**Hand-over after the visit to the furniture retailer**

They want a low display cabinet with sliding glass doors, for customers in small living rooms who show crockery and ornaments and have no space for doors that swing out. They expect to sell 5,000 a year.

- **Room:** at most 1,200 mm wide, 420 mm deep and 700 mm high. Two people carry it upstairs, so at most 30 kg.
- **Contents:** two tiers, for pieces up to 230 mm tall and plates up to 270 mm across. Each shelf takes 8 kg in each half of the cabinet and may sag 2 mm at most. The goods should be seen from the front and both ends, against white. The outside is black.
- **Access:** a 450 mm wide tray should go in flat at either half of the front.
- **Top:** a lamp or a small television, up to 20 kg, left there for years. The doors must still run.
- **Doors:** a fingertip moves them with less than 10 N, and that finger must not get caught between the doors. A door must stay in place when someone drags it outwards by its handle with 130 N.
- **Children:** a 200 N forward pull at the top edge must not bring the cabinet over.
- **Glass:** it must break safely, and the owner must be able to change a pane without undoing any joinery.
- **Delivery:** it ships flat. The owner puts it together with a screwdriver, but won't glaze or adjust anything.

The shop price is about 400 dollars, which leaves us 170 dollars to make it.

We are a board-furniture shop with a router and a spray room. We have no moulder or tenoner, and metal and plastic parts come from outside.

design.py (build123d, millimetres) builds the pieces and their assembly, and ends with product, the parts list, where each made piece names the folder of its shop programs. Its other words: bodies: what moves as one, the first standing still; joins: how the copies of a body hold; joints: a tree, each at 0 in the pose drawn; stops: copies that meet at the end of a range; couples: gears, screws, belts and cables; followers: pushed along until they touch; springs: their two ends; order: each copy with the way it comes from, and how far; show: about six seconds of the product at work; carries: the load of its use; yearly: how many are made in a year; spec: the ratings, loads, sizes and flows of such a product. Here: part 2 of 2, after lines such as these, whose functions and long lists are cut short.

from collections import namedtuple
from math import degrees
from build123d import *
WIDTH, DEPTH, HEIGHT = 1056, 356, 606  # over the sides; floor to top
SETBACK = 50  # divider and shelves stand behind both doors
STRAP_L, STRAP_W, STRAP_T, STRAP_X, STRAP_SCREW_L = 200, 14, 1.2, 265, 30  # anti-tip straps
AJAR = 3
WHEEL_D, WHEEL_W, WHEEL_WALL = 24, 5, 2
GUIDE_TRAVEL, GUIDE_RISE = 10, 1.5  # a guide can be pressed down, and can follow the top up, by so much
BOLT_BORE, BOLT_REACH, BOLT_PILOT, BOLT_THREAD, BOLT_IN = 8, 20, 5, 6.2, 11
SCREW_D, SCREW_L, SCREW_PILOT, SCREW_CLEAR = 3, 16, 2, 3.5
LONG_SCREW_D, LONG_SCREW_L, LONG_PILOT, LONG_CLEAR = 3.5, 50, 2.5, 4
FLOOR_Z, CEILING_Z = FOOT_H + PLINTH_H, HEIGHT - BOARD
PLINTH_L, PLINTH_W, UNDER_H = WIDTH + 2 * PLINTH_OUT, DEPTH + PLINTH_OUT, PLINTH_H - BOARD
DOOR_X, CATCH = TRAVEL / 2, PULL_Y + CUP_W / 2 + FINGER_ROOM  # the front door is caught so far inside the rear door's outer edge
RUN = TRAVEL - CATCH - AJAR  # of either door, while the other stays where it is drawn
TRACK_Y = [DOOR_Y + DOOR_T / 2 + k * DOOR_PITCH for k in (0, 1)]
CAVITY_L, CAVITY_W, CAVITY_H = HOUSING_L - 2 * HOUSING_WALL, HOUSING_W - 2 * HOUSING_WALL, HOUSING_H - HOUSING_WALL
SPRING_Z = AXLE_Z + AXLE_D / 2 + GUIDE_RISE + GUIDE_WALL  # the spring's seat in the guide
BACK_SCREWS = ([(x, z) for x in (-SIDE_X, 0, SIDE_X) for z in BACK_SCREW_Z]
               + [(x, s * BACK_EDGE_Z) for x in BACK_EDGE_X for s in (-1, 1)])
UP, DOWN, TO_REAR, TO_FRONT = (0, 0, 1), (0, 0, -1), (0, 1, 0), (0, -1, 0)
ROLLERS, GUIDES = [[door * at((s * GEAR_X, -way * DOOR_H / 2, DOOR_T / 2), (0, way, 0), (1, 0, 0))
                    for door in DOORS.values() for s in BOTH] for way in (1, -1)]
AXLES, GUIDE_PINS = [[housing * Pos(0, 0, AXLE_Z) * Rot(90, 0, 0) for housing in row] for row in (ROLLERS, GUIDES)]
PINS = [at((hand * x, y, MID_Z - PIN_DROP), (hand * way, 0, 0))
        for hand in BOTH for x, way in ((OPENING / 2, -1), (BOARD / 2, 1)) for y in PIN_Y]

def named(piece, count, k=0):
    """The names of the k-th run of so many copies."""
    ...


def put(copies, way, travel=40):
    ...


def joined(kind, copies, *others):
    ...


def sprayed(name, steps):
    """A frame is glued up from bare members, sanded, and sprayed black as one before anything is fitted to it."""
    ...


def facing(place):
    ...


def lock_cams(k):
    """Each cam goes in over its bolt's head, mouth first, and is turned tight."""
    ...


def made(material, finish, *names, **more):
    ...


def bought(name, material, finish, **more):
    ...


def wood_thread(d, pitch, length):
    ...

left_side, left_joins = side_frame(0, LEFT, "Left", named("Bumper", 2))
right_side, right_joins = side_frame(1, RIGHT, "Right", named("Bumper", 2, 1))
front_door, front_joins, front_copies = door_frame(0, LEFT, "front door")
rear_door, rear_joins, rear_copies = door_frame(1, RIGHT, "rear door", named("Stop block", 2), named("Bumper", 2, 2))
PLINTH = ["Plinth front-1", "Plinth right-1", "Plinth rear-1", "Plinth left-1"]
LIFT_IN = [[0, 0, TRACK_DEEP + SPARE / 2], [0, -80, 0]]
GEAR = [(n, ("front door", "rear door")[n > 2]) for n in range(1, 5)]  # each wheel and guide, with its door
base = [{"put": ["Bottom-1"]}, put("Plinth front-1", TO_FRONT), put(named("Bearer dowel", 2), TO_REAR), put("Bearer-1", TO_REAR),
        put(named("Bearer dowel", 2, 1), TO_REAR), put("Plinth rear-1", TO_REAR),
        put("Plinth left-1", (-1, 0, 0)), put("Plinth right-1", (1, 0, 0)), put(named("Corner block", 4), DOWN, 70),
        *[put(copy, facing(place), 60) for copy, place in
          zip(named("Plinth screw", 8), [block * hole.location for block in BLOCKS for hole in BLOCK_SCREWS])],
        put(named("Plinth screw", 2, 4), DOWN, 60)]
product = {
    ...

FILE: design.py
    "pieces": {
        **made("MDF", "black paint", "Top", "Bottom", "Shelf", "Plinth front", "Plinth left", "Plinth right", "Plinth rear",
               "Front stile", "Left rear stile", "Right rear stile", "Side rail", "Left middle rail", "Right middle rail",
               "Pull stile", "Meeting stile", "Upright muntin", "Cross muntin", "Stop block"),
        **made("MDF", "black paint", "Door top rail", "Door bottom rail", folder="door_rail"),
        **made("MDF", "white paint", "Back", "Divider"),  # the back's rear face and edges are sprayed black
        **made("pine", "pine", "Corner block", "Bearer"),
        **made("PVC", "black plastic", "Track"),
        **made("TPE", "black plastic", "Side rail strip", "Side stile strip", "Door rail strip", "Door stile strip", flexible=True),
        **made("zinc", "blackened steel", "Pull"),
        **made("PA6", "black plastic", "Roller housing", "Guide housing", folder="roller_housing"),
        **made("spring steel", "spring steel", "Guide spring"),
        **made("acetal (POM)", "black plastic", "Wheel", "Guide"),
        "Door pane": bought("tempered glass pane 417 x 414 x 3", "glass", "clear", grams=1295),
        "Side pane": bought("tempered glass pane 258 x 199.5 x 3", "glass", "clear", grams=386),
        "Side dowel": bought("wood dowel 6 x 30, beech, fluted", "beech", "beech", grams=0.56),
        "Case dowel": bought("wood dowel 6 x 30, beech, fluted", "beech", "beech", grams=0.56),
        "Door dowel": bought("wood dowel 8 x 30, beech, fluted", "beech", "beech", grams=1),
        "Bearer dowel": bought("wood dowel 8 x 30, beech, fluted", "beech", "beech", grams=1),
        "Cam": bought("cabinet cam fitting 14.8 x 11.5 for a 15 mm bore, board 15, bolt 24, zinc", "zinc", "blackened steel", grams=7),
        "Cam bolt": bought("cam connector bolt 24, wood thread, 5 mm hole, for 15 mm cam", "zinc steel", "zinc steel", grams=6.5,
                           threads=wood_thread(BOLT_THREAD, 2.2, BOLT_IN)),
        "Shelf pin": bought("shelf support pin 5 x 14, steel, 15 kg", "mild steel", "nickel", grams=2.4),
        "Back screw": bought("washer-head wood screw 3 x 16", "steel", "zinc steel", grams=1.1, threads=wood_thread(SCREW_D, 1.35, SCREW_L)),
        "Strap screw": bought("washer-head wood screw 3.5 x 30", "steel", "zinc steel", grams=2.4,
                              threads=wood_thread(LONG_SCREW_D, 1.6, STRAP_SCREW_L)),
        "Wall strap": bought("furniture anti-tip strap 200 x 14, nylon webbing, two eyes, 50 kg", "fabric", "black fabric", grams=3),
        "Roller screw": {"bought": "WOOD 3x16"},
        "Guide screw": {"bought": "WOOD 3x16"},
        "Plinth screw": {"bought": "WOOD 3.5x50"},
        "Axle": {"bought": "ISO2338 3x10"},
        "Guide pin": {"bought": "ISO2338 3x10"},
        "Bumper": {"bought": "FOOT 10x3"},
        "Foot": bought("tap-in furniture glide 15 x 3, ribbed stem for a 5 mm hole, nylon, 30 kg", "PA6", "black plastic", grams=0.8),
    },
    "bodies": {"case": ["Bottom-1"], "front door": front_copies, "rear door": rear_copies,
               **{f"wheel {n}": [f"Wheel-{n}"] for n, _ in GEAR}, **{f"guide {n}": [f"Guide-{n}"] for n, _ in GEAR}},
    # Glue is wood glue in the joinery, silicone at panes and tracks, epoxy at the pulls, their own film on the bumpers
    "joins": [
        *left_joins, *right_joins, *front_joins, *rear_joins,
        *joined("glue", PLINTH + ["Bearer-1"] + named("Corner block", 4) + named("Track", 2), "Bottom-1"),
        *joined("glue", PLINTH[::2], *PLINTH[1::2]),
        *[[block, PLINTH[k - n], "glue"] for k, block in enumerate(named("Corner block", 4)) for n in (0, 1)],
        *joined("glue", named("Bearer dowel", 2), "Bearer-1", PLINTH[0]), *joined("glue", named("Bearer dowel", 2, 1), "Bearer-1", PLINTH[2]),
        *[[foot, PLINTH[k], "press"] for foot, k in zip(named("Foot", 6), (0, 0, 0, 3, 1, 2))],
        *joined("glue", named("Case dowel", 6), "Bottom-1"), *joined("glue", named("Case dowel", 6, 1), "Top-1"),
        *joined("rests", ["Shelf-1"], *named("Shelf pin", 4)), *joined("rests", ["Shelf-2"], *named("Shelf pin", 4, 1)),
    ],
    "joints": [
        {"name": "front door", "type": "slide", "on": "case", "moves": "front door", "at": [-DOOR_X, TRACK_Y[0], FLOOR_Z],
         "axis": [1, 0, 0], "range": [-AJAR, RUN]},
        {"name": "rear door", "type": "slide", "on": "case", "moves": "rear door", "at": [DOOR_X, TRACK_Y[1], FLOOR_Z],
         "axis": [-1, 0, 0], "range": [0, RUN]},
        *[{"name": f"wheel {n}", "type": "hinge", "on": door, "moves": f"wheel {n}",
           "at": list(AXLES[n - 1].position), "axis": [0, 1, 0]} for n, door in GEAR],
        *[{"name": f"guide {n}", "type": "slide", "on": door, "moves": f"guide {n}",
           "at": list(GUIDES[n - 1].position), "axis": [0, 0, 1], "range": [-GUIDE_TRAVEL, GUIDE_RISE]} for n, door in GEAR],
    ],
    "couples": [{"follows": f"wheel {n}", "drive": door, "friction": True, "ratio": (1, -1)[n > 2] * degrees(2 / WHEEL_D),
                 "between": [f"Wheel-{n}", f"Track-{1 + (n > 2)}"]} for n, door in GEAR],
    # The guides rub on the groove's floor, which keeps a door where it is left, and give way when the top sags
    "followers": [{"joint": f"guide {n}", "between": [f"Guide-{n}", "Top-1"], "toward": 1} for n, _ in GEAR],
    "springs": [{"copy": f"Guide spring-{n}", "from": [door, list((GUIDES[n - 1] * Pos(0, 0, CAVITY_H)).position)],
                 "to": [f"guide {n}", list((GUIDES[n - 1] * Pos(0, 0, SPRING_Z)).position)]} for n, door in GEAR],
    "stops": [
        {"joint": "front door", "at": -AJAR, "between": ["Pull stile-1", "Bumper-1"]},
        {"joint": "front door", "at": RUN, "between": ["Meeting stile-1", "Bumper-5"]},
        {"joint": "rear door", "at": 0, "between": ["Pull stile-2", "Bumper-3"]},
        {"joint": "rear door", "at": RUN, "between": ["Bumper-5", "Meeting stile-1"]},
    ],
    "order": [
        *sprayed("base", base), put(named("Foot", 6), DOWN), put(named("Track", 2), UP),
        put(named("Cam bolt", 6) + named("Case dowel", 6), UP),
        left_side, put("@left side", UP), right_side, put("@right side", UP), put("Divider-1", UP), *lock_cams(0),
        {"group": "top", "steps": [{"put": ["Top-1"]}, put(named("Cam bolt", 6, 1) + named("Case dowel", 6, 1), DOWN)]},
        put("@top", UP), *lock_cams(1),
        put("Back-1", TO_REAR), put(named("Back screw", len(BACK_SCREWS)), TO_REAR),
        put(named("Wall strap", 2), TO_REAR), put(named("Strap screw", 2), TO_REAR),
        *[put(named("Shelf pin", 2, k), facing(PINS[2 * k]), 20) for k in range(4)],
        {"put": named("Shelf", 2), "path": [[0, 0, 10], [0, -DEPTH - SETBACK, 0]]},
        # Each door is lifted in with its guides pressed down; they spring up into the groove
        rear_door, {"put": ["@rear door"], "path": LIFT_IN}, front_door, {"put": ["@front door"], "path": LIFT_IN},
    ],
    "show": [{"move": {"front door": RUN}, "seconds": 1.6}, {"move": {"front door": 0}, "seconds": 1.4},
             {"move": {"rear door": RUN}, "seconds": 1.6}, {"move": {"rear door": 0}, "seconds": 1.4}],
    "carries": [{"on": ["Shelf-1"], "newtons": 90}, {"on": ["Shelf-2"], "newtons": 90}, {"on": ["Top-1"], "newtons": 250}],
    "spec": {"size": [PLINTH_L, 374, HEIGHT], "grams": 27000,
             "loads": [{"on": "Pull stile-1", "newtons": 150, "way": [0, -1, 0]}]},  # a hand that drags a door outward
}
